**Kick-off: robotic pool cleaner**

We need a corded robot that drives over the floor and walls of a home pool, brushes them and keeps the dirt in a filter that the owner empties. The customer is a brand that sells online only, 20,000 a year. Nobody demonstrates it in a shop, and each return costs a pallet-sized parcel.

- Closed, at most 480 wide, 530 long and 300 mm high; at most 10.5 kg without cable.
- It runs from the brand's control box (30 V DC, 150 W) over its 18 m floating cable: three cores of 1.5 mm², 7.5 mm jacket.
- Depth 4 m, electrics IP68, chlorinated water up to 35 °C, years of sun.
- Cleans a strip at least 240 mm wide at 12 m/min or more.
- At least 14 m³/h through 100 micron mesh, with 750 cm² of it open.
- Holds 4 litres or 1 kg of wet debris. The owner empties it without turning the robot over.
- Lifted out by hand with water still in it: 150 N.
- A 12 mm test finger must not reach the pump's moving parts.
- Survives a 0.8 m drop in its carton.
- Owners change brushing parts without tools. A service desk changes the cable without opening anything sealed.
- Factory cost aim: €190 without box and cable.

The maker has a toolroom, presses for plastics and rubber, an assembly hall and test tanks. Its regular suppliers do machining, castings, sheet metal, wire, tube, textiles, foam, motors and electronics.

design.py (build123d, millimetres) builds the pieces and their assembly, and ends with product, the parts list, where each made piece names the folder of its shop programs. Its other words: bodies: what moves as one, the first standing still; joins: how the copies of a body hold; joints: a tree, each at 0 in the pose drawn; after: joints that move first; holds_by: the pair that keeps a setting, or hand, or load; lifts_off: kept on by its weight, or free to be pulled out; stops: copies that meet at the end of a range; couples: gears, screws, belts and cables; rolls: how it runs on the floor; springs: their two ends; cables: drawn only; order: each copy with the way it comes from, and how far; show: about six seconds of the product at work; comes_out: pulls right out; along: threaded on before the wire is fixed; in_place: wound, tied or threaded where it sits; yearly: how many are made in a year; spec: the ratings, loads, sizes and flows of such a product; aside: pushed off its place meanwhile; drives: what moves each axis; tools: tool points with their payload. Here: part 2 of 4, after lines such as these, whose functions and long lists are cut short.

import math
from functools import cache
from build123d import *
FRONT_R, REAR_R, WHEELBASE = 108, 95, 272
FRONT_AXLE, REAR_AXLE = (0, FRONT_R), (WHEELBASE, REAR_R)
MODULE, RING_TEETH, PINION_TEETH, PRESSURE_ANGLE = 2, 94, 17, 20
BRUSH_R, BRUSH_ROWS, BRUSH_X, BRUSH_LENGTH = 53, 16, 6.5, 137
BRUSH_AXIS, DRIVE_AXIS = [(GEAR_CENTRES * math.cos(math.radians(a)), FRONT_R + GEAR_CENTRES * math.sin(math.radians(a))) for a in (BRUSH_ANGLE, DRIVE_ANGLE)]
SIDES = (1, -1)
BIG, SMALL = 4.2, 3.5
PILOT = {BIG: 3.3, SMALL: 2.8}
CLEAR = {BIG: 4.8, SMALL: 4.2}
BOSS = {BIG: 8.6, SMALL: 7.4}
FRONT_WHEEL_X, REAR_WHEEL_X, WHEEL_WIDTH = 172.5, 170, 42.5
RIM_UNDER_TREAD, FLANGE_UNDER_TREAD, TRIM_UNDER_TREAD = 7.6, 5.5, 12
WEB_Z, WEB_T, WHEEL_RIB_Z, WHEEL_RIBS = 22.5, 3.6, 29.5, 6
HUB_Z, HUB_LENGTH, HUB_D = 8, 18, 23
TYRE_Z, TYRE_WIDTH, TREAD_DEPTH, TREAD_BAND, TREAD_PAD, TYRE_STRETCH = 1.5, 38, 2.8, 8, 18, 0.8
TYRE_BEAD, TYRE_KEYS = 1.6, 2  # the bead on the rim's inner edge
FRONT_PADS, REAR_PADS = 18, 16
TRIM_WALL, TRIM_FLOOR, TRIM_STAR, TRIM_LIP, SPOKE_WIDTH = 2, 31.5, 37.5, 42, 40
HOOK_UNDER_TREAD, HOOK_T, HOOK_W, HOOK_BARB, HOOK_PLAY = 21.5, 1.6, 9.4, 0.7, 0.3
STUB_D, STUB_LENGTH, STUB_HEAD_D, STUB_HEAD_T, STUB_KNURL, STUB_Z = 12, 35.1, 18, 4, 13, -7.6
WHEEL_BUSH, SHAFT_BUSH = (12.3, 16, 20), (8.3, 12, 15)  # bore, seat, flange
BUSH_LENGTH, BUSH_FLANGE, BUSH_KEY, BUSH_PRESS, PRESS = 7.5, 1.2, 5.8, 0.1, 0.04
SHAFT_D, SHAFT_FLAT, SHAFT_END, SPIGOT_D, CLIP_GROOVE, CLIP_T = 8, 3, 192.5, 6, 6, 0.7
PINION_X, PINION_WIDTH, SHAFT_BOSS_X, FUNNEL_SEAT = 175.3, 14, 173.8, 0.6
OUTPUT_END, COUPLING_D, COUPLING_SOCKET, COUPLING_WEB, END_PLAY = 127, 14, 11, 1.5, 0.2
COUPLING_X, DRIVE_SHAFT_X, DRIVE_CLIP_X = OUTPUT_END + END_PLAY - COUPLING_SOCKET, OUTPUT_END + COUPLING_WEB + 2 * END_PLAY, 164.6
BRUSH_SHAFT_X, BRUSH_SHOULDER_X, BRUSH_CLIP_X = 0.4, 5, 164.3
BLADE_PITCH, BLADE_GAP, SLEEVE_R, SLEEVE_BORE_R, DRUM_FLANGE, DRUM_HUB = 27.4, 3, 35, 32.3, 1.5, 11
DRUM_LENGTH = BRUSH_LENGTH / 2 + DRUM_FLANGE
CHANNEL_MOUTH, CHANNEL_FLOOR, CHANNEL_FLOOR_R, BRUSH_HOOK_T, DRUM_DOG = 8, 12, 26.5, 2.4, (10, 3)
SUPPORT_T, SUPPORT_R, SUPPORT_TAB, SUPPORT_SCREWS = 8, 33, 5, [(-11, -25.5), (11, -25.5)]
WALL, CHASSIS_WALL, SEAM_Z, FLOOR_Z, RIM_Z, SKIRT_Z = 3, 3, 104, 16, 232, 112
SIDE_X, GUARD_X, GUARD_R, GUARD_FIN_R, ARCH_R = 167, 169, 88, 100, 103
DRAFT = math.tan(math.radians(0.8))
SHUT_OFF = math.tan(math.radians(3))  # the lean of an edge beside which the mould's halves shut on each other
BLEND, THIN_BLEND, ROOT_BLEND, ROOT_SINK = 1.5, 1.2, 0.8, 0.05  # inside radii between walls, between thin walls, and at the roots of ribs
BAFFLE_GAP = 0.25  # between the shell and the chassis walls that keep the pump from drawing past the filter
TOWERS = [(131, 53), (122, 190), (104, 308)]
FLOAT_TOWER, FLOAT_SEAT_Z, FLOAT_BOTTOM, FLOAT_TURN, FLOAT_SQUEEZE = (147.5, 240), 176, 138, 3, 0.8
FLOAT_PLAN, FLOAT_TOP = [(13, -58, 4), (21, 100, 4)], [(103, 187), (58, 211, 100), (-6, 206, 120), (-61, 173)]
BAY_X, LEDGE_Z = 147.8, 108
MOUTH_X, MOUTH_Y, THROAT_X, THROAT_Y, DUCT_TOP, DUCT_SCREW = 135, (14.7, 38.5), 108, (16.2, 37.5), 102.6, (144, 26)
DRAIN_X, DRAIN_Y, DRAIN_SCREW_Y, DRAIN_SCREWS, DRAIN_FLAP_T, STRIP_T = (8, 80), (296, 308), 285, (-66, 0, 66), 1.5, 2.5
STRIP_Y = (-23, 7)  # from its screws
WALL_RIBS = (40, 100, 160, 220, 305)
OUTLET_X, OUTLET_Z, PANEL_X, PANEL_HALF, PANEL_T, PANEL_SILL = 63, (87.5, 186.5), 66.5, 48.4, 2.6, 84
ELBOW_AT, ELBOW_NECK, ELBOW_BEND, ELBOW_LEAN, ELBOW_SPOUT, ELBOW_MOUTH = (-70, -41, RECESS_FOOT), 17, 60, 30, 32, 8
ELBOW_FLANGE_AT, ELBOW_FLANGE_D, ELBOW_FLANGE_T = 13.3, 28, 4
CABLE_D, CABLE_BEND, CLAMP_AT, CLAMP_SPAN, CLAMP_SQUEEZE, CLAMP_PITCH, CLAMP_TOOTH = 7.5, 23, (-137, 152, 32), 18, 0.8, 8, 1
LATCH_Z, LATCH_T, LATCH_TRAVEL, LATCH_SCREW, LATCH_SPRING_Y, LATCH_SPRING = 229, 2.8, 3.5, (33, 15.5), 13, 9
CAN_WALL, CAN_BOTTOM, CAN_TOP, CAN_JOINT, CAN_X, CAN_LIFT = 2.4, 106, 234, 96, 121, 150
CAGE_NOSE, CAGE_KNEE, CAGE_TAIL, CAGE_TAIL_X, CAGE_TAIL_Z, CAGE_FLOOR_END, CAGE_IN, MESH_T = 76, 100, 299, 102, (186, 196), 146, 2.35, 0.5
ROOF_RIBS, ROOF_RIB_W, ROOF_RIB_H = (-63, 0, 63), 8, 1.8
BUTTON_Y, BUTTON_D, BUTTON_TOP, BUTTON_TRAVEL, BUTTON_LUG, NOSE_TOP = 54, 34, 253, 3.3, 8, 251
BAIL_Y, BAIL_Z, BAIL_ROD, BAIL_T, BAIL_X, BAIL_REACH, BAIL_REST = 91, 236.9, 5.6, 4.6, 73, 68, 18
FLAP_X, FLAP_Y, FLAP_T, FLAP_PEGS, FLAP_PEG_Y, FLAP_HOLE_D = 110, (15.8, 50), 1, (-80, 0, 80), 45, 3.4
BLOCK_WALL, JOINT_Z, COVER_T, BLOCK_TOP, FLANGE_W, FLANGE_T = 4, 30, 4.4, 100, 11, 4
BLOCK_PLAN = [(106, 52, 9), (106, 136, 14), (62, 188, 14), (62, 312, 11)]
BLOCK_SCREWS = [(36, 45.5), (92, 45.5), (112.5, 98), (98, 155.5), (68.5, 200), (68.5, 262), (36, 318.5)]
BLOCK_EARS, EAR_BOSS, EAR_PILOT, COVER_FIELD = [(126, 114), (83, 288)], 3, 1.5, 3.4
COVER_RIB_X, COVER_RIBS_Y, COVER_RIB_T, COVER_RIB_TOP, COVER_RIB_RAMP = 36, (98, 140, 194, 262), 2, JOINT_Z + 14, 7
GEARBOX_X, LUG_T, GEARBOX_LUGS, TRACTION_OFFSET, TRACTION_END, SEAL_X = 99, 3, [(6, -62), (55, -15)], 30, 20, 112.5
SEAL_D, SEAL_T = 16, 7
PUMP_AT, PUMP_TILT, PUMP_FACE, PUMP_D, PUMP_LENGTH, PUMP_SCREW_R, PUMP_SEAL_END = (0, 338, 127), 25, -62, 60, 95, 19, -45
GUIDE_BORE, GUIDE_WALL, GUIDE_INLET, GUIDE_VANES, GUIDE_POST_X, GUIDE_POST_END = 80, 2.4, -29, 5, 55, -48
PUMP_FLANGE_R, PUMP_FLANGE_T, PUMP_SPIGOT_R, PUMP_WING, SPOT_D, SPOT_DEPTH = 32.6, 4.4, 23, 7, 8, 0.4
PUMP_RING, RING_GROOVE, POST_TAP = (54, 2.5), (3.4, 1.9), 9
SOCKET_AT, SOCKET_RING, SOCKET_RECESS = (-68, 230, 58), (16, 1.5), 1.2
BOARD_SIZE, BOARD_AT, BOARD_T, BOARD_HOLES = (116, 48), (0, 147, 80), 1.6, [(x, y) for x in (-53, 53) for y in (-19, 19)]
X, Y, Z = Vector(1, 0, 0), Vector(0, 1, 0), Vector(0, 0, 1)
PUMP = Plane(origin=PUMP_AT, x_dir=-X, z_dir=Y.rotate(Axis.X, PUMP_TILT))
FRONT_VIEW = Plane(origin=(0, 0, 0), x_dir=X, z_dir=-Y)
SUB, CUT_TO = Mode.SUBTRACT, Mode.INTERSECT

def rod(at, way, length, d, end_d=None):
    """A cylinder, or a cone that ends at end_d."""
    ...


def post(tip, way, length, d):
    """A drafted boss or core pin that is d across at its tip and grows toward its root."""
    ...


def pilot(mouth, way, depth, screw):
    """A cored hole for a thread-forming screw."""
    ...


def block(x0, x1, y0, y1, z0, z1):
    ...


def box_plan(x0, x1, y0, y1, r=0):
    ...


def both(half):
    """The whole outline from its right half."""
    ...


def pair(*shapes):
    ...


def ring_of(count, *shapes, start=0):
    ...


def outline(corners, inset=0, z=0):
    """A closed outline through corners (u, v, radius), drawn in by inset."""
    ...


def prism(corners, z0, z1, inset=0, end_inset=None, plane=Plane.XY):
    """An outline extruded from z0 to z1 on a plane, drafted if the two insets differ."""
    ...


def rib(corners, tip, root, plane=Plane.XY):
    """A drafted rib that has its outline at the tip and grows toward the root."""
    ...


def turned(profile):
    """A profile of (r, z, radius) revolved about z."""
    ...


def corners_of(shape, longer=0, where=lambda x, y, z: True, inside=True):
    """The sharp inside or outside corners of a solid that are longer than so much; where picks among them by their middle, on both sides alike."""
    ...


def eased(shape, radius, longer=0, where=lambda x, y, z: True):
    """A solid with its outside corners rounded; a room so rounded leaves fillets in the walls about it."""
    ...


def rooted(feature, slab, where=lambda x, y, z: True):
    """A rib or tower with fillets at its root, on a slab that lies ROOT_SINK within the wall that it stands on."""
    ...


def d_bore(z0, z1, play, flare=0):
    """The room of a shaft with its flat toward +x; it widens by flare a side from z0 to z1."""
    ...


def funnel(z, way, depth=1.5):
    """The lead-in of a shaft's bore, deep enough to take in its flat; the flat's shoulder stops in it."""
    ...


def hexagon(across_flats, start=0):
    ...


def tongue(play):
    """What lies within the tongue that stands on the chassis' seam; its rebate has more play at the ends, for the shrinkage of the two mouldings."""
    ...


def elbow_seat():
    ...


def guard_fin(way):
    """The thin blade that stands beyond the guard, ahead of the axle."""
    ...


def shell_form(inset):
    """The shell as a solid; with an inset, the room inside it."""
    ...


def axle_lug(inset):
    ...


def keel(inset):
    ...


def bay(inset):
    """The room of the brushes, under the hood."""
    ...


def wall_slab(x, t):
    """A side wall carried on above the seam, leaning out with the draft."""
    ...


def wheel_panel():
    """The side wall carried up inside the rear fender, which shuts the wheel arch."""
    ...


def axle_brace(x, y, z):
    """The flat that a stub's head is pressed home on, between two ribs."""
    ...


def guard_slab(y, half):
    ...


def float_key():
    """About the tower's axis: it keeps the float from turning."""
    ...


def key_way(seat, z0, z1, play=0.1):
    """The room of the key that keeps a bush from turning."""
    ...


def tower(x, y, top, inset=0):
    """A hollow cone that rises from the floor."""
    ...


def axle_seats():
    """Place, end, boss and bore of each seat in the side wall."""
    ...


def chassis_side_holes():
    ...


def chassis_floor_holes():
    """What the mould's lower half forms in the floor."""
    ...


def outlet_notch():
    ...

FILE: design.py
def make_chassis():
    floor, above = FLOOR_Z + CHASSIS_WALL, block(-250, 250, -160, 430, SEAM_Z, 260)
    clamp_x, clamp_y, clamp_z = CLAMP_AT
    standing = [  # bosses on the floor: place, top, screw
        *[(s * x, y, JOINT_Z - COVER_T + rise, BIG) for (x, y), rise in zip(BLOCK_EARS, (EAR_PILOT, 0)) for s in SIDES],
        *[(x, DRAIN_SCREW_Y, 25, SMALL) for x in DRAIN_SCREWS],
        *[(clamp_x + s * CLAMP_SPAN / 2, clamp_y, clamp_z, SMALL) for s in SIDES],
    ]
    with BuildPart() as chassis:
        add(keel(0).cut(above))
        fillet(corners_of(chassis.part), BLEND)
        add(tongue(0))
        add(eased(keel(CHASSIS_WALL).cut(bay(CHASSIS_WALL)).solid(), BLEND, where=lambda x, y, z: y < 10 and z < SEAM_Z), mode=SUB)
        # The tail is thickened behind the seat of the flow guide's panel.
        add(rib(box_plan(-PANEL_X - 4, PANEL_X + 4, 358.4, 370), SEAM_Z, 55) & keel(CHASSIS_WALL / 2))
        # The hood over the brushes rises to the hand recess and the shell's shoulders.
        add(bay(CHASSIS_WALL) & above & shell_form(WALL + BAFFLE_GAP))
        add([post((x, y, LEDGE_Z + 11.5), -Z, 10, BOSS[SMALL]) for x, y in SUPPORT_SCREWS])
        add(bay(0), mode=SUB)
        # Side walls: axle lugs, wheel panels, guard blades, ribs and seats.
        add(pair(wall_slab(GUARD_X - 0.15, CHASSIS_WALL - 0.3) & prism(axle_lug(0), 155, 180, plane=Plane.YZ), wheel_panel()))
        add(pair(guard_fin(-1)))
        first, *others = [prism(box_plan(158, 175, y - 0.6, y + 0.6), SEAM_Z - 6, FLOOR_Z, 0, -0.75) for y in WALL_RIBS]
        ribs = Compound([rooted(first, guard_slab(WALL_RIBS[0], 4)), *others]) & keel(CHASSIS_WALL / 2)
        add(pair(*ribs.solids()))
        add(pair(*[post((end, *at), -X, end - (165.4 if at == REAR_AXLE else 167.3), d) for at, end, d, _ in axle_seats()]))
        bilge = block(90, 180, -30, 325, 10, 60).cut(keel(CHASSIS_WALL / 2))
        front_brace = rooted(axle_brace(FRONT_WHEEL_X + STUB_Z, *FRONT_AXLE), guard_slab(0, 16), lambda x, y, z: x < 166 and abs(y) > 12.5)
        add(pair(front_brace.cut(bilge), axle_brace(REAR_WHEEL_X + STUB_Z, *REAR_AXLE).cut(bilge)))
        # Floor: towers for the shell and the floats, bosses, and the saddles of the cable.
        towers = [*[(x, y, SKIRT_Z) for x, y in TOWERS], (*FLOAT_TOWER, FLOAT_SEAT_Z - 12)]
        add(pair(*[rooted(tower(x, y, top), rod((x, y, FLOOR_Z + 1), Z, CHASSIS_WALL - 1 - ROOT_SINK, 30)).cut(bilge) for x, y, top in towers]))
        add(pair(Pos(FLOAT_TOWER) * Rot(0, 0, FLOAT_TURN) * float_key()))
        add([*pair(post((*FLOAT_TOWER, FLOAT_SEAT_Z), -Z, 13, BOSS[BIG])), *[post((x, y, top), -Z, top - floor + 1, BOSS[d]) for x, y, top, d in standing]])
        add([rib(box_plan(clamp_x - 7, clamp_x + 7, y - 0.9, y + 0.9), clamp_z - 1, floor - 1) for y in (clamp_y - CLAMP_PITCH, clamp_y, clamp_y + CLAMP_PITCH)])
        add([rod((clamp_x, clamp_y - 15, clamp_z), Y, 30, CABLE_D), elbow_seat(), *outlet_notch(), *chassis_floor_holes()], mode=SUB)
        add(pair(*chassis_side_holes()), mode=SUB)
        add(
            [
                *[rod((x, y, FLOOR_Z - 1), Z, top, PILOT[d]) for x, y, top, d in standing],
                *[rod((x, y, LEDGE_Z - 1), Z, 14, PILOT[SMALL]) for x, y in SUPPORT_SCREWS],
                *pair(*[rod((x, y, SKIRT_Z - 4), Z, 5, CLEAR[BIG]) for x, y in TOWERS], rod((*FLOAT_TOWER, FLOAT_SEAT_Z - 16), Z, 17, PILOT[BIG])),
            ],
            mode=SUB,
        )
        roots = [
            *corners_of(chassis.part, 20, lambda x, y, z: 150 < x < 166 and z < SEAM_Z - 5 and (y < -55 or abs(y) < 12 or y > 90 and abs(y - FLOAT_TOWER[1]) > 15)),  # blades, braces and ribs
            *corners_of(chassis.part, 20, lambda x, y, z: x > 166 and y > -55 and z < SEAM_Z - 3),  # seats
            *corners_of(chassis.part, 20, lambda x, y, z: x < 135 and 100 < y < 292 and z < floor + 0.1),  # bosses on the floor
            *corners_of(chassis.part, 30, lambda x, y, z: 90 < x < 155 and y > 40 and z > LEDGE_Z),  # within the towers' tops
        ]
        fillet(roots, ROOT_BLEND)
    return chassis.part


def duct_form(inset):
    plans = [(FLOOR_Z + CHASSIS_WALL, MOUTH_X, MOUTH_Y), (DUCT_TOP, THROAT_X, THROAT_Y)]
    return Solid.make_loft([outline(box_plan(-x, x, *y, 3), inset - CAN_WALL, z) for z, x, y in plans], ruled=True)


def make_intake_duct():
    (x, y), foot = DUCT_SCREW, FLOOR_Z + CHASSIS_WALL
    with BuildPart() as duct:
        add(duct_form(0))
        add(pair(prism(box_plan(MOUTH_X - 6, x + 5.5, y - 9, y + 9, 3), foot, foot + 3), post((x, y, foot + 12), -Z, 11, BOSS[SMALL])))
        # A web ties each boss to the end wall.
        add(pair(rib(box_plan(MOUTH_X - 4, x, y - 0.8, y + 0.8), foot + 11, foot + 1)))
        add([duct_form(CAN_WALL), *pair(rod((x, y, foot), Z, 12, PILOT[SMALL]))], mode=SUB)
    return duct.part


def cut_sheet(corners, t, holes=(), d=0):
    with BuildPart() as sheet:
        add(prism(corners, 0, t))
        if holes:
            with Locations(*[(x, y, t) for x, y in holes]):
                Hole(d / 2)
    return sheet.part


DRAIN_FLAP = box_plan(-DRAIN_X[1] - 4, DRAIN_X[1] + 4, STRIP_Y[0], DRAIN_Y[1] - DRAIN_SCREW_Y + 4, 3)
FLAP_STRIP = box_plan(-DRAIN_X[1] - 4, DRAIN_X[1] + 4, *STRIP_Y, 3)
DRAIN_HOLES = [(x, 0) for x in DRAIN_SCREWS]


def make_drain_flap():
    return cut_sheet(DRAIN_FLAP, DRAIN_FLAP_T, DRAIN_HOLES, CLEAR[SMALL])


def make_flap_strip():
    """It clamps the drain flap, and is the ballast under the floats."""
    return cut_sheet(FLAP_STRIP, STRIP_T, DRAIN_HOLES, CLEAR[SMALL])


def make_cable_clamp():
    """It squeezes the cable on three saddles, and its two teeth bend it down between them."""
    half = CLAMP_PITCH + 1.5
    with BuildPart() as clamp:
        add(prism(box_plan(-CLAMP_SPAN / 2 - 4.5, CLAMP_SPAN / 2 + 4.5, -half, half, 3), 0, 3))
        add(prism([(-5.4, 0), (5.4, 0), (4.9, 5.8, 4), (-4.9, 5.8, 4)], -half, half, plane=FRONT_VIEW))
        teeth = [block(-5, 5, y - 0.8, y + 0.8, CABLE_D / 2 - CLAMP_SQUEEZE - CLAMP_TOOTH, 5) for y in (-CLAMP_PITCH / 2, CLAMP_PITCH / 2)]
        add(rod((0, -half, -CLAMP_SQUEEZE), Y, 2 * half, CABLE_D).cut(*teeth), mode=SUB)
        with Locations(*[(s * CLAMP_SPAN / 2, 0, 3) for s in SIDES]):
            Hole(CLEAR[SMALL] / 2)
    return clamp.part


NECK_WAY, ELBOW_RUN = -Z.rotate(Axis.X, ELBOW_BEND), CABLE_BEND * math.tan(math.radians(ELBOW_BEND / 2))


def cable_in_elbow():
    """The length of cable that the elbow is moulded over."""
    with BuildPart() as cable:
        with BuildLine() as path:
            Line(Z * (ELBOW_SPOUT + 10), Z * ELBOW_RUN)
            TangentArc(Z * ELBOW_RUN, NECK_WAY * ELBOW_RUN, tangent=-Z)
            Line(NECK_WAY * ELBOW_RUN, NECK_WAY * 30)
        with BuildSketch(Plane.XY.offset(ELBOW_SPOUT + 10)):
            Circle(CABLE_D / 2)
        sweep(path=path.line)
    return cable.part


def make_cable_elbow():
    """About its knee, the spout along z. Its flange takes the cable's pull, and its six-sided neck the twist."""
    with BuildPart() as elbow:
        Sphere(14, rotation=(0, 90, 0))
        add(rod((0, 0, 0), Z, ELBOW_SPOUT, 22, 19.5))
        add(rod(NECK_WAY * 8, NECK_WAY, 20, 60), mode=SUB)
        add([prism(hexagon(ELBOW_NECK, 30), 7, 14, plane=Plane(origin=(0, 0, 0), x_dir=X, z_dir=NECK_WAY)), rod(NECK_WAY * ELBOW_FLANGE_AT, NECK_WAY, ELBOW_FLANGE_T, ELBOW_FLANGE_D)])
        # Pockets in both cheeks of the knee, and a small one in each side of the spout.
        cheek = Plane(origin=(0, 0, 0), x_dir=Z + NECK_WAY, z_dir=X)
        add(pair(prism(box_plan(0.5, 5, -5, 5, 1), 5.5, 15, 0, -0.3, cheek), prism(box_plan(-1.5, 1.5, 23, 28, 0.5), 8.5, 15, plane=Plane.YZ)), mode=SUB)
        add(pair(prism(box_plan(-7.5, -4.5, -7, 7, 1.4), 1, 15, 0, -0.3, cheek)), mode=SUB)  # cored from both cheeks toward the outside of the bend
        add([cable_in_elbow(), rod(Z * (ELBOW_SPOUT - ELBOW_MOUTH), Z, ELBOW_MOUTH, 11.6, 12.4)], mode=SUB)
    return elbow.part


def make_float():
    """About its tower's axis; it stands in the rear fender beside the well, and leaves 3.7 N on the front axle and 0.6 N on the rear in water."""
    seat = FLOAT_SEAT_Z + FLOAT_SQUEEZE
    with BuildPart() as foam:
        add(prism(both(FLOAT_PLAN), FLOAT_BOTTOM, 212, 0, 1.2))
        add(prism([(FLOAT_TOP[-1][0], 120), (FLOAT_TOP[0][0], 120), *FLOAT_TOP], -30, 30, plane=Plane.YZ), mode=CUT_TO)
        add([tower(0, 0, FLOAT_SEAT_Z - 12.3, -0.3), post((0, 0, seat), -Z, 14, BOSS[BIG] + 0.4), float_key(), post((0, 0, seat), Z, 45, 16)], mode=SUB)
    return foam.part


# ================================================================ wheels, each about its axle with z outward
def gear_outline(teeth, inner, outer, thicker, z):
    """Involute teeth between two radii, thicker than nominal by so much at the pitch circle."""
    pitch_r, alpha = MODULE * teeth / 2, math.radians(PRESSURE_ANGLE)
    base = pitch_r * math.cos(alpha)
    involute = lambda a: math.tan(a) - a
    half = lambda r: (math.pi * MODULE / 2 + thicker) / 2 / pitch_r + involute(alpha) - involute(math.acos(min(base / r, 1)))
    at = lambda r, a: (r * math.cos(a), r * math.sin(a), z)
    start = max(inner, base)
    radii, edges = (start, (start + outer) / 2, outer), []
    for k in range(teeth):
        a, following = 2 * math.pi * k / teeth, 2 * math.pi * (k + 1) / teeth
        up, down = [at(r, a - half(r)) for r in radii], [at(r, a + half(r)) for r in reversed(radii)]
        root = [at(inner, a + half(inner)), at(inner, following - half(inner))]
        path = [down[-1], *root, at(start, following - half(start))] if inner < base else root
        edges += [Edge.make_three_point_arc(*up), Edge.make_line(up[-1], down[0]), Edge.make_three_point_arc(*down), *[Edge.make_line(p, q) for p, q in zip(path, path[1:])]]
    return Wire(edges)


def rim_radius(r, z):
    return r - RIM_UNDER_TREAD - (TYRE_Z + TYRE_WIDTH - z) * DRAFT


def tyre_keys(r, play):
    top = TYRE_Z + TYRE_WIDTH + 0.2
    seat = rim_radius(r, top)
    return ring_of(TYRE_KEYS, prism(box_plan(seat - 2, seat + 1.3, -2, 2), top, top - 20 - 5 * play, -play, 0.3 - play))


def wheel(r, geared):
    lip, bore, top = TYRE_Z + TYRE_WIDTH + 0.1, r - TRIM_UNDER_TREAD + 0.5, WEB_Z + WEB_T
    hub, seat, hook = HUB_D / 2, WHEEL_BUSH[1] / 2, r - HOOK_UNDER_TREAD
    inside, end, depth = bore - 5.5 if geared else bore + 0.3, HUB_Z + HUB_LENGTH, BUSH_LENGTH + 0.2
    # The tyre is stretched over the bead's ramp, and lies between bead and flange.
    rim = rim_radius(r, TYRE_Z)
    bead = [(rim + 0.6, 0), (rim + TYRE_BEAD, 0.7), (rim + TYRE_BEAD, TYRE_Z - 0.2), (rim, TYRE_Z - 0.1)]
    with BuildPart() as part:
        add(turned([
            (seat + 0.4, HUB_Z), (hub - 0.2, HUB_Z), (hub, WEB_Z, BLEND), *([(inside, WEB_Z), (inside, 3.5), (bore + 0.5, 3.5)] if geared else [(inside, WEB_Z, BLEND)]), (bore + 0.65, 0), *bead, (rim_radius(r, lip), lip),
            (r - FLANGE_UNDER_TREAD, lip), (r - FLANGE_UNDER_TREAD - 0.05, WHEEL_WIDTH - 1), (r - FLANGE_UNDER_TREAD - 1, WHEEL_WIDTH), (bore + 0.3, WHEEL_WIDTH), (bore, top, BLEND), (hub, top), (hub, end), (seat + 0.4, end), (seat, end - 0.4),
            (seat, end - depth), (seat - 1, HUB_Z + HUB_LENGTH / 2), (seat, HUB_Z + depth), (seat, HUB_Z + 0.4),
        ]))
        if geared:  # the ring of inner teeth
            pitch_r = MODULE * RING_TEETH / 2
            add(Solid.make_loft([gear_outline(RING_TEETH, pitch_r - 1.6 + t, pitch_r + 2.4 + t, 0.2 + 2 * t, z) for z, t in ((WEB_Z, 0), (2, 0.27))], ruled=True).cut(rod((0, 0, 0), Z, 30, 2 * HUB_D)), mode=SUB)
        add(tyre_keys(r, 0))
        add([key_way(2 * seat, HUB_Z, HUB_Z + BUSH_KEY + 0.3), key_way(2 * seat, end - BUSH_KEY - 0.3, end)], mode=SUB)
        add(ring_of(WHEEL_RIBS, rib(box_plan(22, bore + 1, -0.9, 0.9), WHEEL_RIB_Z, top - 1), start=30))
        add(ring_of(3, block(hook - HOOK_T - 1.2, hook + 0.1, -HOOK_W / 2 - 0.5, HOOK_W / 2 + 0.5, WEB_Z, top)), mode=SUB)
    return part.part


def make_front_wheel():
    return wheel(FRONT_R, True)


def make_rear_wheel():
    return wheel(REAR_R, False)


def tyre(r, pads):
    z0, z1, mid = TYRE_Z, TYRE_Z + TYRE_WIDTH, TYRE_Z + TYRE_WIDTH / 2
    bore = [(rim_radius(r, z) - TYRE_STRETCH, z) for z in (z1, z0)]
    cleat = lambda a, b, w: prism([(r - 6, a), (r - 2.1, a), (r - 1.5, a + 1), (r - 1.5, b - 1), (r - 2.1, b), (r - 6, b)], -w, w, plane=FRONT_VIEW)
    long_cleat = prism([(r - 6, z0 + 0.6), (r - 2.2, z0 + 0.6, 1.5), (r - 0.7, mid, 20), (r - 2.2, z1 - 0.6, 1.5), (r - 6, z1 - 0.6)], -1.3, 1.3, plane=FRONT_VIEW)
    with BuildPart() as band:
        add(turned([(r - 5, mid - TREAD_BAND / 2 - 0.7), (r + 1, mid - TREAD_BAND / 2), (r + 1, mid + TREAD_BAND / 2), (r - 5, mid + TREAD_BAND / 2 + 0.7)]))
        add(ring_of(pads, rod((r - 4.6, 0, mid), X, 5.2, TREAD_PAD + 1.4, TREAD_PAD), start=180 / pads))
        add(turned([(r - 8, z0), (r, z0), (r, mid - 0.6), (r - 0.5, mid), (r, mid + 0.6), (r, z1), (r - 8, z1)]), mode=CUT_TO)
        add(ring_of(pads, rod((r - 0.9, 0, mid), X, 2, 3, 6), start=180 / pads), mode=SUB)
    with BuildPart() as part:
        add(turned([(r - TREAD_DEPTH - 1, z0), (r - TREAD_DEPTH, mid), (r - TREAD_DEPTH - 1, z1), *bore]))
        add(band.part)
        # Pairs of cleats run across between the pads, and a short one stands at each edge beside a pad.
        add([*[c for side in SIDES for c in ring_of(pads, long_cleat, start=side * 42 / pads)], *ring_of(pads, cleat(z0 + 0.6, z0 + 6, 1.2), cleat(z1 - 6, z1 - 0.6, 1.2), start=180 / pads)])
        add(tyre_keys(r, 0.1), mode=SUB)
    return part.part


def make_front_tyre():
    return tyre(FRONT_R, FRONT_PADS)


def make_rear_tyre():
    return tyre(REAR_R, REAR_PADS)


def trim_form(r, inset):
    """The dished face of a wheel trim with its three spokes, solid down past the wheel's web."""
    edge, side, foot = r - TRIM_UNDER_TREAD, inset * 0.45, 15
    turn = lambda x, y, a, *radius: (*tuple(Vector(x, y).rotate(Axis.Z, a))[:2], *radius)
    star = [c for a in (0, 120, 240) for c in (turn(edge - 7, -SPOKE_WIDTH / 2 + 2, a), turn(edge - 7, SPOKE_WIDTH / 2 - 2, a), turn(30, 0, a + 60, 36))]
    with BuildPart() as form:
        add(turned([(0, foot), (edge + inset, foot), (edge + inset, TRIM_LIP - inset), (edge - 4 + side, TRIM_LIP - inset, 3), (edge - 16 + side, TRIM_FLOOR - inset, 4), (0, TRIM_FLOOR - inset)]))
        spokes = eased(prism(star, TRIM_STAR - inset, TRIM_FLOOR - inset - 1, side, side - 5), THIN_BLEND + TRIM_WALL - inset, where=lambda x, y, z: z > TRIM_STAR - inset - 0.1 and math.hypot(x, y) < edge - 15)
        add(spokes & rod((0, 0, 0), Z, 50, 2 * edge - 4))
        fillet(corners_of(form.part, 10), THIN_BLEND + inset)
        # The hub is sunk, and rises again in a low dome.
        hub = TRIM_STAR - 2.5 - inset
        add(turned([(0, hub + 1.8), (6, hub + 1.8, 20), (13 - side, hub), (14 + side, hub, THIN_BLEND + inset), (20 + side, hub + 6), (0, hub + 6)]), mode=SUB)
        if inset == TRIM_WALL:
            fillet(corners_of(form.part, where=lambda x, y, z: math.hypot(x, y) < 20 and z > hub + 2, inside=False), THIN_BLEND)
        add(ring_of(3, prism([(34, -1), (edge - 19, -4.5), (edge - 19, 4.5), (34, 1)], TRIM_STAR - 1.6 - inset, TRIM_STAR + 0.5 - inset, -side, -side - 2.4)), mode=SUB)
    return form.part


def hook_flanks(r):
    """A hook tapers to its tip, as the pin does that forms its barb."""
    half = lambda z: HOOK_W / 2 + (z - WEB_Z) * SHUT_OFF
    return prism(both([(half(z), z) for z in (WEB_Z - 5, TRIM_LIP + 2)]), 0, r, plane=Plane.YZ)


def hook_windows(r):
    """The mould reaches the barbs through these"""
    hook, catch, top = r - HOOK_UNDER_TREAD, WEB_Z - HOOK_PLAY, TRIM_LIP + 1
    pin = prism([(hook, catch), (hook + 1, catch), (hook + 1 + (top - catch) * SHUT_OFF, top), (hook - 0.3, top)], -HOOK_W, HOOK_W, plane=FRONT_VIEW)
    return ring_of(3, pin & hook_flanks(r))


def trim(r):
    hook, catch = r - HOOK_UNDER_TREAD, WEB_Z - HOOK_PLAY
    with BuildPart() as part:
        add(trim_form(r, 0))
        add(trim_form(r, TRIM_WALL), mode=SUB)
        arm = [(hook - HOOK_T, catch - 3.6), (hook - 0.6, catch - 3.6), (hook + HOOK_BARB, catch - 0.6), (hook + HOOK_BARB, TRIM_STAR - 1), (hook - HOOK_T - 0.3, TRIM_STAR - 1)]
        add(ring_of(3, prism(arm, -HOOK_W, HOOK_W, plane=FRONT_VIEW) & hook_flanks(r)))
        add(hook_windows(r), mode=SUB)
    return part.part


def make_front_trim():
    return trim(FRONT_R)


def make_rear_trim():
    return trim(REAR_R)


def bush(bore, seat, flange):
    """The flange stands on z = 0 and the sleeve hangs under it."""
    r, out = bore / 2, (seat + BUSH_PRESS) / 2
    with BuildPart() as part:
        add(turned([(r, -BUSH_LENGTH), (out - 0.4, -BUSH_LENGTH), (out, 0.6 - BUSH_LENGTH), (out, 0), (flange / 2, 0), (flange / 2, BUSH_FLANGE), (r + 0.4, BUSH_FLANGE), (r, BUSH_FLANGE - 0.4)]))
        add(key_way(seat, -BUSH_KEY, 0, 0))
    return part.part


def make_wheel_bush():
    return bush(*WHEEL_BUSH)


def make_shaft_bush():
    return bush(*SHAFT_BUSH)


STUB_PROFILE = [(0, -STUB_HEAD_T), (STUB_HEAD_D / 2 - 0.6, -STUB_HEAD_T), (STUB_HEAD_D / 2, 0.6 - STUB_HEAD_T), (STUB_HEAD_D / 2, 0), (STUB_D / 2, 0), (STUB_D / 2, STUB_LENGTH - 0.8), (STUB_D / 2 - 0.5, STUB_LENGTH), (0, STUB_LENGTH)]
STUB_TAP, STUB_DRILL = 11, 14


def make_stub_axle():
    with BuildPart() as stub:
        add(turned(STUB_PROFILE))
        add([rod((0, 0, STUB_LENGTH), -Z, STUB_TAP, 5), rod((0, 0, STUB_LENGTH), -Z, STUB_DRILL, 4.2)], mode=SUB)
    return stub.part


# ================================================================ drive train and brushes
def make_pinion():
    pitch_r = MODULE * PINION_TEETH / 2
    with BuildPart() as pinion:
        add(Solid.make_loft([gear_outline(PINION_TEETH, pitch_r - 2.5 - t, pitch_r + 2 - t, -0.15 - 2 * t, z) for z, t in ((0, 0), (PINION_WIDTH, 0.14))], ruled=True))
        add(turned([(6.8, 3, 0.6), (11.8, 3, 0.6), (12, PINION_WIDTH + 1), (6.6, PINION_WIDTH + 1)]), mode=SUB)
        add([d_bore(0, PINION_WIDTH, 0.08), funnel(0, Z)], mode=SUB)
    return pinion.part


def shaft_features(start, clip, inner_flat_end):
    """Length, grooves and flats of a shaft that begins at x = start; z runs outward from there."""
    outer_clip = PINION_X + PINION_WIDTH + 0.1
    return SHAFT_END - start, [clip - start, outer_clip - start], [(0, inner_flat_end - start), (PINION_X + FUNNEL_SEAT - start, SHAFT_END - start)]


DRIVE_SHAFT = shaft_features(DRIVE_SHAFT_X, DRIVE_CLIP_X, DRIVE_SHAFT_X + COUPLING_SOCKET + END_PLAY)
BRUSH_SHAFT = shaft_features(BRUSH_SHAFT_X, BRUSH_CLIP_X, BRUSH_X + BRUSH_LENGTH + DRUM_FLANGE - FUNNEL_SEAT)
GROOVE_WIDTH, SHAFT_CHAMFER = 0.8, 0.5


def shaft(length, grooves, flats, spigot=0):
    r, c, tip = SHAFT_D / 2, SHAFT_CHAMFER, SPIGOT_D / 2 - 0.05
    start = [(tip - c, 0), (tip, c), (tip, spigot), (r - c, spigot), (r, spigot + c)] if spigot else [(r - c, 0), (r, c)]
    with BuildPart() as part:
        add(turned([(0, 0), *start, (r, length - c), (r - c, length), (0, length)]))
        add([turned(box_plan(CLIP_GROOVE / 2, r + 1, z - 0.05, z - 0.05 + GROOVE_WIDTH)) for z in grooves], mode=SUB)
        add([block(SHAFT_FLAT + 0.02, 9, -9, 9, a, b) for a, b in flats], mode=SUB)
    return part.part


def make_drive_shaft():
    return shaft(*DRIVE_SHAFT)


def make_brush_shaft():
    return shaft(*BRUSH_SHAFT, BRUSH_SHOULDER_X - BRUSH_SHAFT_X)


def make_drive_coupling():
    """The play of its two sockets takes up what the motor block stands off the chassis' bush."""
    length = 2 * COUPLING_SOCKET + COUPLING_WEB
    with BuildPart() as coupling:
        add([post((0, 0, 0), Z, length / 2, COUPLING_D), post((0, 0, length), -Z, length / 2, COUPLING_D)])
        add([d_bore(COUPLING_SOCKET, 0, 0.08, 0.12), d_bore(length - COUPLING_SOCKET, length, 0.08, 0.12), funnel(0, Z), funnel(length, -Z)], mode=SUB)
    return coupling.part


def channel(inset, z0, z1, end_inset=None):
    """The dovetail in the drums, opposite the shaft's flat, that both edges of the brush hook into."""
    mouth, floor = CHANNEL_MOUTH / 2, CHANNEL_FLOOR / 2
    half = [(-CHANNEL_FLOOR_R, floor), (-SLEEVE_BORE_R, mouth), (-SLEEVE_R - 4, mouth)]
    return prism([*half, *[(x, -y) for x, y in reversed(half)]], z0, z1, inset, end_inset)


def make_brush():
    """Rows of short blades, every other row set over by half a blade, on a strip that is wrapped on by hand and hooks shut.
    It is moulded curled, not flat"""
    blade = [(SLEEVE_R - 1, -0.95), (BRUSH_R, -0.5), (BRUSH_R, 0.5), (SLEEVE_R - 1, 0.95)]

    def row(shift):
        cuts = [0, *[z for k in range(6) if 0 < (z := (k + shift) * BLADE_PITCH) < BRUSH_LENGTH - 1], BRUSH_LENGTH]
        return [prism(blade, a + BLADE_GAP / 2 * (a > 0), b - BLADE_GAP / 2 * (b < BRUSH_LENGTH)) for a, b in zip(cuts, cuts[1:])]

    slit = channel(BRUSH_HOOK_T, 0, BRUSH_LENGTH)
    hooks = (channel(0, 0, BRUSH_LENGTH) & rod((0, 0, 0), Z, BRUSH_LENGTH, 2 * SLEEVE_R - 1)).cut(block(-CHANNEL_FLOOR_R - 0.8, 0, -9, 9, 0, BRUSH_LENGTH))
    with BuildPart() as brush:
        with BuildSketch():
            Circle(SLEEVE_R)
            Circle(SLEEVE_BORE_R, mode=SUB)
        extrude(amount=BRUSH_LENGTH)
        # The seam takes the place of one row, which leaves room for a thumb
        add([b.rotate(Axis.Z, 180 + 360 * k / BRUSH_ROWS) for k in range(1, BRUSH_ROWS) for b in row(k % 2 / 2)])
        add(hooks)
        add([slit, slit.moved(Pos(BRUSH_HOOK_T, 0))], mode=SUB)
    return brush.part


def make_brush_drum():
    """One of the two cups that are welded mouth to mouth into a brush's roller."""
    r, t, (dog_w, dog_h) = SLEEVE_BORE_R, DRUM_FLANGE, DRUM_DOG
    end = DRUM_LENGTH + dog_h
    with BuildPart() as drum:
        add(turned([(0, 0), (SLEEVE_R - 0.5, 0), (SLEEVE_R - 0.5, t), (r + 0.7, t), (r, end), (r - 1.4, end), (r - 2.4, t + 0.5), (6.6, t + 0.5), (6.3, DRUM_HUB), (0, DRUM_HUB)]))
        add(ring_of(4, rib(box_plan(6, r - 1.4, -0.6, 0.6), DRUM_HUB - 2, t), start=45))
        # The channel for the brush's hooks
        add(channel(-2.8, t, end, -2.1) & rod((0, 0, 0), Z, end, 2 * r - 1))
        add(channel(0, t, end, -0.7), mode=SUB)
        # A dog on one side and a notch on the other bring the two flats into line
        add(block(-40, 40, -40, 40, DRUM_LENGTH, end).cut(prism(box_plan(-dog_w / 2, dog_w / 2, 0, 40), DRUM_LENGTH, end, 0, 0.5)), mode=SUB)
        add(prism(box_plan(-dog_w / 2, dog_w / 2, -40, 0), DRUM_LENGTH, DRUM_LENGTH - dog_h - 0.2, -0.05, 0.45), mode=SUB)
        add([*[d_bore(DRUM_HUB / 2, z, 0.1, 0.06) for z in (0, DRUM_HUB)], funnel(0, Z), funnel(DRUM_HUB, -Z)], mode=SUB)
        with PolarLocations(18, 4):
            Hole(4, depth=3)
    return drum.part

def make_brush_support():
    y, z = BRUSH_AXIS
    r, half, screw_y = SUPPORT_R, SUPPORT_T / 2, SUPPORT_SCREWS[0][1]
    blade = [(y - r, z - r, r - 0.5), (y + r, z - r, r - 0.5), (screw_y + 6, LEDGE_Z - 1), (screw_y - 5.5, LEDGE_Z - 1), (y - 4, z + r + 4, 20), (y - r, z + r - 2, r - 3)]
    with BuildPart() as support:
        add(pair(prism(blade, 0, half, 0, 0.15, Plane.YZ)))
        add(pair(prism(blade, 1.2, half + 1, 2.6, 2.4, Plane.YZ)), mode=SUB)
        add(pair(post((BRUSH_SHOULDER_X - 0.3, y, z), -X, BRUSH_SHOULDER_X - 0.3, 12)))
        add(pair(prism(box_plan(screw_y - 5.6, screw_y + 6.1, LEDGE_Z - SUPPORT_TAB, LEDGE_Z), 0, 16, plane=Plane.YZ)))
        add([rod((-6, y, z), X, 12, SPIGOT_D + 0.15), *[rod((x, y, LEDGE_Z - SUPPORT_TAB), Z, SUPPORT_TAB, CLEAR[SMALL]) for x, y in SUPPORT_SCREWS]], mode=SUB)
    return support.part


# ================================================================ filter canister
def support_form(inset):
    """The tray at the front of the canister; with an inset, the room in it, which is open to the rear."""
    face = box_plan(-CAN_X, CAN_X, CAN_BOTTOM, CAN_TOP, 6)
    side = [(12, CAN_BOTTOM), (120, CAN_BOTTOM), (120, CAN_TOP), (38, CAN_TOP, 9)]
    if inset:
        room = prism(face, -CAN_JOINT - 1, -10, inset - 0.2, inset + 0.9, FRONT_VIEW) & prism([(10.5, CAN_BOTTOM - 7), (120, CAN_BOTTOM - 7), (120, CAN_TOP + 0.3), (38, CAN_TOP + 0.3, 9)], -130, 130, inset, plane=Plane.YZ)
        return eased(room.solid(), THIN_BLEND, 50, lambda x, y, z: y < CAN_JOINT / 2)
    narrowed = box_plan(1 - CAN_X, CAN_X - 1, CAN_BOTTOM, CAN_TOP, 6)
    return Solid.make_loft([FRONT_VIEW * outline(face, 0, -CAN_JOINT), FRONT_VIEW * outline(narrowed, 0, -10)], ruled=True) & prism(side, -130, 130, plane=Plane.YZ)


def inlet_hole():
    return prism(box_plan(-FLAP_X - 0.6, FLAP_X + 0.6, FLAP_Y[0] - 0.4, FLAP_PEG_Y - 5, 3), CAN_BOTTOM - 1, CAN_BOTTOM + 4.4).cut(support_form(CAN_WALL))


def make_filter_support():
    lean = math.radians(BAIL_REST)
    rest_z = lambda y: BAIL_Z + (y - BAIL_Y) * math.tan(lean) - BAIL_T / 2 / math.cos(lean)
    with BuildPart() as support:
        add(support_form(0))
        add(support_form(CAN_WALL), mode=SUB)
        add(inlet_hole(), mode=SUB)
        # The peg that guides the button, the rests and end stops of the handle, and the pegs of the flap.
        add(post((0, BUTTON_Y, CAN_TOP + 10), -Z, 10.5, 4))
        add(pair(prism([(BAIL_Y + 3.2, CAN_TOP - 1), (CAN_JOINT, CAN_TOP - 1), (CAN_JOINT, rest_z(CAN_JOINT)), (BAIL_Y + 3.2, rest_z(BAIL_Y + 3.2))], 54, 66, plane=Plane.YZ)))
        add(pair(rib(box_plan(BAIL_X + 1.3, BAIL_X + 3.3, BAIL_Y - 3, CAN_JOINT - 0.2), BAIL_Z + 1.5, CAN_TOP - 1)))
        add([rod((x, FLAP_PEG_Y, CAN_BOTTOM + 0.5), -Z, 3.3, 3.2) for x in FLAP_PEGS])
    return support.part


FLAP = box_plan(-FLAP_X, FLAP_X, *FLAP_Y, 3)
FLAP_HOLES = [(x, FLAP_PEG_Y) for x in FLAP_PEGS]


def make_inlet_flap():
    return cut_sheet(FLAP, FLAP_T, FLAP_HOLES, FLAP_HOLE_D)


def make_inlet_frame():
    """The flap's seat; its collar drops into the duct."""
    seat, throat = CAN_BOTTOM - FLAP_T, box_plan(-THROAT_X, THROAT_X, *THROAT_Y, 3)
    with BuildPart() as frame:
        add(prism(FLAP, DUCT_TOP, CAN_BOTTOM, -2.4, -2.3))
        add(prism(FLAP, seat, CAN_BOTTOM, -0.5), mode=SUB)
        add(prism(throat, DUCT_TOP, DUCT_TOP - 5, 0.3, 0.7))
        add(prism(throat, CAN_BOTTOM, DUCT_TOP - 5, 2.1, 2.3), mode=SUB)
        add([rod((x, y, DUCT_TOP), Z, 3, 3.5) for x, y in FLAP_HOLES], mode=SUB)
    return frame.part


CAP_TOP = 245
CAP_REAR = BAIL_Y - (BAIL_T / 2 + (CAP_TOP - BAIL_Z) * math.sin(math.radians(BAIL_REST))) / math.cos(math.radians(BAIL_REST))  # it stops the raised handle


def cap_form(inset):
    foot = CAN_TOP - bool(inset)
    brow = [(31, 238.5 - inset), *([(20, 238.5 - inset), (19, foot)] if inset else [(31, foot)])]
    bar = [(CAP_REAR - inset + 0.15, foot), (CAP_REAR - inset, CAP_TOP - inset), (64, CAP_TOP - inset, 12), *brow]
    nose = [(22, 28.5, 18), (31, 62, 30), (25, 99, 8)]
    ends = (inset - 0.2, inset - 0.2 + (250 - foot) * SHUT_OFF) if inset else (0, 0.5)
    wings = prism(bar, -130, 130, plane=Plane.YZ) & prism(box_plan(-CAN_X, CAN_X, 10 if inset else 31, 95, 5), foot, 250, *ends)
    hump = prism(both(nose), foot, NOSE_TOP - inset, inset, inset + 2)
    with BuildPart() as form:
        if inset == CAN_WALL:
            add([eased(room.solid(), THIN_BLEND, where=lambda x, y, z: z > foot + 1 and y > 21) for room in (wings, hump)])
        else:
            add([wings, hump & prism([(20, 220), (110, 220), (110, 260), (41, 260 - inset * 1.6), (20, 239 - inset * 1.6)], -40, 40, plane=Plane.YZ)])
    return form.part


def cap_notches():
    """Bearings for the handle, and the way in for the cage's tab."""
    r = BAIL_ROD / 2 + 0.15
    return [prism([(BAIL_Y - r - 0.2, CAN_TOP - 2), (BAIL_Y + r + 0.2, CAN_TOP - 2), (BAIL_Y + r, BAIL_Z + r, r - 0.1), (BAIL_Y - r, BAIL_Z + r, r - 0.1)], -32, 32, plane=Plane.YZ), prism(both([(10, CAN_TOP - 2), (9.6, 243.6)]), -105, -92, plane=FRONT_VIEW)]


def make_filter_cap():
    with BuildPart() as cap:
        add(cap_form(0))
        fillet(corners_of(cap.part), THIN_BLEND)
        add(cap_form(CAN_WALL), mode=SUB)
        add(rod((0, BUTTON_Y, NOSE_TOP - 1), Z, 2.2, BUTTON_D + 10, BUTTON_D + 6))
        # Ribs under the bar brace its rear wall where the handle stops
        add(pair(*[rib(box_plan(x - 0.7, x + 0.7, 66, CAP_REAR - 1), CAN_TOP, CAP_TOP - 1.2) for x in (31, 39, 48)]))
        # Key ways for the button's lugs keep its barb under the cage's window
        ceiling, ways = NOSE_TOP - CAN_WALL, [BUTTON_Y + s * (BUTTON_LUG / 2 + 1.05) for s in SIDES]
        add(pair(*[prism(box_plan(BUTTON_D / 2 + 0.4, BUTTON_D / 2 + 6, y - 0.9, y + 0.9), ceiling + 0.5, ceiling - BUTTON_TRAVEL - 2.5, 0, 0.2) for y in ways]))
        # Gussets under the brow.
        gussets = [prism([(32, 237.4), (33.4, 221), (46, 221), (46, 240)], x - 1.6, x + 1.6, plane=Plane.YZ) & prism(box_plan(x - 1.2, x + 1.2, 20, 60), 215, 241, 0, -0.3) for x in (61, 108)]
        add(pair(*[g.cut(Pos(0, -0.3, 0) * support_form(0)) for g in gussets]))
        add([rod((0, BUTTON_Y, NOSE_TOP - 4), Z, 6, BUTTON_D + 0.5, BUTTON_D + 0.7), *cap_notches()], mode=SUB)
        with BuildSketch(Plane.XY.offset(NOSE_TOP)):
            with Locations((0, 87)):
                SlotOverall(24, 10)
        extrude(amount=-1, mode=SUB)
    return cap.part


TAB_Z, TAB_T, TAB_WINDOW = 240.6, 2.4, (81.8, 88)


def tongue_flanks():
    """The button's tongue widens toward its root."""
    return prism(both([(4.5 + (z - TAB_Z) * SHUT_OFF, z) for z in (TAB_Z - 5, BUTTON_TOP)]), -BUTTON_Y - 70, -BUTTON_Y, plane=FRONT_VIEW)


def make_filter_button():
    under = NOSE_TOP - CAN_WALL
    r, low, catch = BUTTON_D / 2, TAB_Z - 2.7, TAB_WINDOW[0] + 0.2
    with BuildPart() as button:
        add(turned([(0, BUTTON_TOP), (r - 0.1, BUTTON_TOP - 0.4, 1), (r, under - 2), (r - 0.15, under - 5), (r - 1.8, under - 5), (r - 2, BUTTON_TOP - 2.4), (4.1, BUTTON_TOP - 2.4), (3.9, low + 1), (2.3, low + 1), (2.15, BUTTON_TOP - 2.4), (0, BUTTON_TOP - 2.4)]).moved(Pos(0, BUTTON_Y)))
        add(pair(block(r - 1, r + 2.4, BUTTON_Y - BUTTON_LUG / 2, BUTTON_Y + BUTTON_LUG / 2, under - 2, under)))
        # The tongue whose barb holds the cage; the barb narrows upward to find its window.
        tongue = [(BUTTON_Y + r - 1.9, under - 4), (BUTTON_Y + r - 1.7, low), (catch + 5.4, low), (catch + 5.4, low + 1.6), (catch + 1, TAB_Z + TAB_T), (catch, TAB_Z + TAB_T), (catch, TAB_Z - 0.3), (BUTTON_Y + r + 0.4, TAB_Z - 0.3), (BUTTON_Y + r - 0.1, under - 4)]
        add(prism(tongue, -6, 6, plane=Plane.YZ) & tongue_flanks())
        add(pair(prism([(4.5, TAB_Z), (5.5, TAB_Z + TAB_T), (3.2, TAB_Z + TAB_T)], -catch - 6, -catch, plane=FRONT_VIEW)), mode=SUB)
        add([block(-w, w, BUTTON_Y + y - 0.9, BUTTON_Y + y + 0.9, BUTTON_TOP - 0.9, BUTTON_TOP + 1) for y, w in ((-8, 12), (0, 14.5), (8, 12))], mode=SUB)
    return button.part


def make_filter_handle():
    """About its pivot, lying flat."""
    with BuildPart() as bail:
        with BuildSketch():
            with BuildLine():
                Spline((BAIL_X, 0), (BAIL_X - 16, BAIL_REACH - 20), (0, BAIL_REACH), tangents=((0.1, 1), (-1, 0)))
                Spline((0, BAIL_REACH - 24), (BAIL_X - 34, BAIL_REACH - 37), (BAIL_X - 28, 11), tangents=((1, 0), (-1, -0.5)))
                Polyline((BAIL_X - 28, 11), (27.2, 11), (27.2, 0), (BAIL_X, 0))
                Line((0, BAIL_REACH), (0, BAIL_REACH - 24))
            make_face()
            mirror(about=Plane.YZ)
        extrude(amount=BAIL_T / 2, both=True)
        add(pair(rod((17, 0, 0), X, BAIL_X - 16, BAIL_ROD)))
    return bail.part


CAGE_X, CAGE_FLOOR, CAGE_ROOF = CAN_X - CAGE_IN, CAN_BOTTOM + CAGE_IN, CAN_TOP - CAGE_IN


def wall_plane(a, b, x_dir, hand):
    """The inner face of a cage wall that runs from a to b; z points out of the cage."""
    out = Vector(x_dir).cross(Vector(b) - Vector(a)).normalized() * hand
    return Plane(origin=Vector(a) - out * CAN_WALL, x_dir=Vector(x_dir) * hand, z_dir=out)


ROOF = wall_plane((0, CAGE_KNEE, CAGE_ROOF), (0, CAGE_TAIL, CAGE_TAIL_Z[1]), X, 1)
SLOPE = wall_plane((0, CAGE_FLOOR_END, CAGE_FLOOR), (0, CAGE_TAIL, CAGE_TAIL_Z[0]), X, -1)
FLANK = wall_plane((CAGE_X, CAGE_KNEE, 0), (CAGE_TAIL_X, CAGE_TAIL, 0), Z, -1)
ROOF_MESH = both([(115.4, 3, 2), (99.3, 199, 2)])
SLOPE_MESH = both([(110.5, 4, 2), (98.5, 166, 2)])
FLANK_MESH = [(-113, 2, 2), (-113, 46, 2), (-187.5, 195, 2), (-193, 195, 2), (-227, 2, 2)]


def cage_form(inset):
    low, high = CAGE_TAIL_Z
    start, slack = CAGE_NOSE - 5 * bool(inset), 0.3 * bool(inset)
    side = [(start, CAGE_FLOOR - 2.4 * slack), (CAGE_FLOOR_END, CAGE_FLOOR), (CAGE_TAIL, low), (CAGE_TAIL + 1, (low + high) / 2), (CAGE_TAIL, high), (CAGE_KNEE, CAGE_ROOF), (start, CAGE_ROOF + slack)]
    plan = both([(CAGE_X + slack, start - 1), (CAGE_X, CAGE_KNEE), (CAGE_TAIL_X, CAGE_TAIL), (CAGE_TAIL_X - 20, CAGE_TAIL + 20)])
    return prism(side, -130, 130, inset, plane=Plane.YZ) & prism(plan, 90, 250, inset)


def cage_windows():
    """Windows of the roof, the slope and the right flank, from the mesh outward."""
    outside = lambda plane: prism(box_plan(-300, 300, -100, 300), MESH_T, 25, plane=plane)
    lanes = lambda y0, y1, front, rear: [[(a0, y0, 2), (a1, y0, 2), (b1, y1, 2), (b0, y1, 2)] for (a0, a1), (b0, b1) in zip(front, rear)]
    half, bar = ROOF_RIB_W / 2, ROOF_RIBS[-1]
    roof = lanes(106, 293, [(half, bar - half), (bar + half, 113)], [(half, bar - half), (bar + half, 97.5)])
    slope = lanes(153, 214, [(2.5, 56), (61, 107)], [(2.5, 54), (59, 102)]) + lanes(220, 289, [(2.5, 54), (59, 101.5)], [(2.5, 51), (56, 95.5)])
    flank = [[(105, 116, 2), (145, 116, 2), (241, 165, 1), (105, 165, 2)], [(105, 171, 2), (252, 171, 2), (289, 190, 1), (105, 223, 2)]]
    return (
        pair(*[prism(w, 150, 270) & outside(ROOF) for w in roof]),
        pair(*[prism(w, 70, 200) & outside(SLOPE) for w in slope]),
        [prism(w, 90, 150, plane=Plane.YZ) & outside(FLANK) for w in flank],
    )


def mesh_panels():
    return [prism(ROOF_MESH, 0, MESH_T, plane=ROOF), prism(SLOPE_MESH, 0, MESH_T, plane=SLOPE), *pair(prism(FLANK_MESH, 0, MESH_T, plane=FLANK))]


def make_filter_cage():
    roof, slope, flank = cage_windows()
    riser = CAN_JOINT
    with BuildPart() as cage:
        add(cage_form(0))
        add(cage_form(CAN_WALL), mode=SUB)
        add([*roof, *slope, *pair(*flank)], mode=SUB)
        add(mesh_panels(), mode=SUB)
        # Half-round ribs on the roof's bars.
        crown = lambda x: [(x - 3, CAN_WALL - 0.5), (x + 3, CAN_WALL - 0.5), (x + 2.6, CAN_WALL + ROOF_RIB_H, 1.8), (x - 2.6, CAN_WALL + ROOF_RIB_H, 1.8)]
        add([ROOF.location * prism(crown(x), -198, -3, plane=FRONT_VIEW) for x in ROOF_RIBS])
        # The spigot tapers as the support does, and its flange butts on the support's rim all round.
        mouth = box_plan(-CAGE_X, CAGE_X, CAGE_FLOOR, CAGE_ROOF, 3.7)
        add(block(-130, 130, CAGE_NOSE - 1, CAN_JOINT, 90, 250).cut(prism(mouth, -CAN_JOINT, -CAGE_NOSE, 0, 0.3, FRONT_VIEW)), mode=SUB)
        add(prism(box_plan(-CAN_X, CAN_X, CAN_BOTTOM, CAN_TOP, 6), -CAN_JOINT - CAN_WALL, -CAN_JOINT, 0.2, plane=FRONT_VIEW).cut(cage_form(CAN_WALL)))
        # The tab that the button holds.
        tab = [(riser, CAGE_ROOF - 1), (riser + 3.2, CAGE_ROOF - 1), (riser + 2.9, TAB_Z + TAB_T, 2), (TAB_WINDOW[0] - 4, TAB_Z + TAB_T), (TAB_WINDOW[0] - 4, TAB_Z + 1.2), (TAB_WINDOW[0] - 2.4, TAB_Z), (riser, TAB_Z)]
        add(prism(tab, -9, 9, plane=Plane.YZ))
        add(block(-5, 5, *TAB_WINDOW, TAB_Z, TAB_Z + TAB_T), mode=SUB)
    return cage.part


def make_roof_mesh():
    return cut_sheet(ROOF_MESH, MESH_T)


def make_slope_mesh():
    return cut_sheet(SLOPE_MESH, MESH_T)


def make_flank_mesh():
    return cut_sheet(FLANK_MESH, MESH_T)


BUTTON_SPRING = (0.7, 11, BUTTON_TOP - 2.4 - CAN_TOP)  # wire, outside, fitted length
LATCH_COIL = (0.5, 6, LATCH_SPRING - 0.1)


def coil(wire, outer, length):
    with BuildPart() as spring:
        with BuildSketch():
            Circle(outer / 2)
            Circle(outer / 2 - wire, mode=SUB)
        extrude(amount=length)
    return spring.part


def make_button_spring():
    return coil(*BUTTON_SPRING)


def make_latch_spring():
    return coil(*LATCH_COIL)


# ================================================================ motor block and pump
def on_pump(u, v=0, x=0):
    """The point u along the pump's axis and v above it."""
    return PUMP.from_local_coords((x, v, u))


PUMP_SCREWS = [(s * PUMP_SCREW_R / math.sqrt(2), t * PUMP_SCREW_R / math.sqrt(2)) for s in SIDES for t in SIDES]
FLANGE_SCREWS = [(s * x, y) for x, y in BLOCK_SCREWS for s in SIDES]
LUG_SCREWS = [(s * (GEARBOX_X + z), DRIVE_AXIS[0] + y) for s in SIDES for y, z in GEARBOX_LUGS]
BOARD_SCREWS = [(x, BOARD_AT[1] + y) for x, y in BOARD_HOLES]
MOTOR_FACE, SPOT_FACE = PUMP_FACE - BLOCK_WALL, PUMP_FACE + PUMP_FLANGE_T - SPOT_DEPTH


def housing_form(inset):
    crown = PUMP_D / 2 + 4 + BLOCK_WALL
    heel, peak = on_pump(PUMP_FACE, -108), on_pump(PUMP_FACE, crown)
    knee = peak.Y - (peak.Z - BLOCK_TOP) / math.tan(math.radians(PUMP_TILT))
    side = [(40, heel.Z), (heel.Y, heel.Z), (peak.Y, peak.Z, 8), (knee, BLOCK_TOP, 20), (40, BLOCK_TOP)]
    form = prism(both(BLOCK_PLAN), JOINT_Z - bool(inset), 150, inset, inset + 2.5) & prism(side, -120, 120, inset, plane=Plane.YZ)
    return eased(form.solid(), BLEND + BLOCK_WALL - inset, 20, lambda x, y, z: z > JOINT_Z + 30)


def housing_holes():
    """What the left, right and rear slides form."""
    drive = [rod((SEAL_X, *DRIVE_AXIS), -X, 13, SEAL_D), rod((SEAL_X, *DRIVE_AXIS), -X, 0.6, SEAL_D + 0.7, SEAL_D)]  # one bore for the seal and the gearbox's pilot
    slant = BLOCK_WALL / 2 * math.tan(math.radians(PUMP_TILT))
    hole = Face(Wire([Edge.make_ellipse(PUMP_SPIGOT_R + 0.2, PUMP_SPIGOT_R + 0.2 + slant, PUMP.offset(PUMP_FACE - BLOCK_WALL / 2))]))
    pump = [Solid.extrude(hole.moved(Pos(0, -4)), Y * 8)]
    return drive, [*[h.mirror(Plane.YZ) for h in drive], rod(SOCKET_AT, X, SOCKET_RECESS, 19.8), rod(SOCKET_AT, X, 11, 16)], pump


def make_motor_housing():
    ceiling, lug_z = BLOCK_TOP - BLOCK_WALL, DRIVE_AXIS[1] + LUG_T / 2
    hanging = [*[(x, y, lug_z) for x, y in LUG_SCREWS], *[(x, y, BOARD_AT[2]) for x, y in BOARD_SCREWS]]
    with BuildPart() as housing:
        add(housing_form(0))
        add(prism(both(BLOCK_PLAN), JOINT_Z, JOINT_Z + FLANGE_T, -FLANGE_W, 0.1 - FLANGE_W))
        fillet(corners_of(housing.part), BLEND)
        add([post((x, y, JOINT_Z + 13), -Z, 10, BOSS[SMALL]) for x, y in FLANGE_SCREWS])
        # Seats of the seals and the cable's socket, and ribs that the canister stands on.
        add([*pair(post((SEAL_X, *DRIVE_AXIS), -X, 10, SEAL_D + 6.4)), post(SOCKET_AT, X, 9, 24)])
        add(pair(rib(box_plan(44, 46, 62, 94), CAN_BOTTOM, ceiling + 1), rib(box_plan(44, 46, 116, 142), CAGE_FLOOR, ceiling + 1)))
        fillet(corners_of(housing.part), ROOT_BLEND)
        # Stops under the wings of the pump flange take the motor's torque.
        stop = [tuple(on_pump(PUMP_FACE + u, -PUMP_WING - v))[1:] for u, v in ((-1, 0.2), (3.5, 0.2), (-1, 11))]
        add(pair(prism(stop, 43, 46, plane=Plane.YZ)))
        add(housing_form(BLOCK_WALL), mode=SUB)
        add([post((x, y, z), Z, ceiling + 1 - z, BOSS[SMALL]) for x, y, z in hanging])
        fillet(corners_of(housing.part, 20), BLEND)
        add([*[pilot((x, y, z), Z, ceiling - z - 0.5, SMALL) for x, y, z in hanging], *[rod((x, y, JOINT_Z), Z, 13, PILOT[SMALL]) for x, y in FLANGE_SCREWS]], mode=SUB)
        for holes in housing_holes():
            add(holes, mode=SUB)
    return housing.part


def pump_flange_casting(stock):
    """About the pump's axis, with so much stock on its spigot and its sealing face."""
    top, spigot, boss = PUMP_FACE + PUMP_FLANGE_T, PUMP_SPIGOT_R + stock, SEAL_D / 2 + 3.5
    with BuildPart() as casting:
        add(turned([(0, MOTOR_FACE - stock), (spigot, MOTOR_FACE - stock), (spigot, PUMP_FACE - stock, stock), (PUMP_FLANGE_R, PUMP_FACE - stock), (PUMP_FLANGE_R, top), (boss, top, 1.5), (boss, PUMP_SEAL_END, 1), (0, PUMP_SEAL_END)]))
        add(prism(box_plan(-GUIDE_POST_X - 5.5, GUIDE_POST_X + 5.5, -PUMP_WING, PUMP_WING, 4), PUMP_FACE + 0.5, top))
        add(pair(post((GUIDE_POST_X, 0, GUIDE_POST_END), -Z, GUIDE_POST_END - top + 1, 9)))
    return casting.part


def make_pump_flange():
    """Its spigot reaches through the housing to the motor's face: the screws clamp metal only, and the motor's heat goes to the water.
    One bore takes the motor's pilot and both seals."""
    ring, (width, depth) = sum(PUMP_RING) / 2, RING_GROOVE
    with BuildPart() as flange:
        add(pump_flange_casting(0))
        add([rod((0, 0, MOTOR_FACE), Z, 30, SEAL_D), rod((0, 0, PUMP_SEAL_END), -Z, 0.7, SEAL_D + 0.8, SEAL_D), rod((0, 0, MOTOR_FACE), Z, 0.7, SEAL_D + 0.8, SEAL_D)], mode=SUB)
        add(turned(box_plan(ring - width / 2, ring + width / 2, PUMP_FACE - 1, PUMP_FACE + depth)), mode=SUB)
        add([hole for x, y in PUMP_SCREWS for hole in (rod((x, y, MOTOR_FACE), Z, 10, 4.3), rod((x, y, SPOT_FACE), Z, 1, SPOT_D))], mode=SUB)
        add(pair(rod((GUIDE_POST_X, 0, GUIDE_POST_END), -Z, POST_TAP, 4), rod((GUIDE_POST_X, 0, GUIDE_POST_END), -Z, 15, 3.3)), mode=SUB)
    return flange.part


def ear_pilots():
    """Slots under the front ears: on the chassis' bosses they bring the gearboxes into line with the bushes."""
    (x, y), r, foot = BLOCK_EARS[0], BOSS[BIG] / 2 + 0.1, JOINT_Z - COVER_T
    return pair(prism(box_plan(x - r - 0.5, x + r + 0.5, y - r, y + r, r - 0.1), foot, foot + EAR_PILOT, -0.1, 0))


def cover_ribs(root):
    """Crossed ribs keep the cover down on its cord, under water and in the leak test; their ends slope to its lip."""
    plan, half, lip = both([corner[:2] for corner in BLOCK_PLAN]), COVER_RIB_T / 2, BLOCK_WALL + 2
    (side, front, _), rear = BLOCK_PLAN[0], BLOCK_PLAN[-1][1]
    with BuildPart() as ribs:
        add([rib(box_plan(-side, side, y - half, y + half), COVER_RIB_TOP, root) for y in COVER_RIBS_Y])
        add(pair(rib(box_plan(COVER_RIB_X - half, COVER_RIB_X + half, front, rear), COVER_RIB_TOP, root)))
        add(prism(plan, root, JOINT_Z + 3, lip).fuse(prism(plan, JOINT_Z + 3, COVER_RIB_TOP, lip, lip + COVER_RIB_RAMP)), mode=CUT_TO)
    return ribs.part
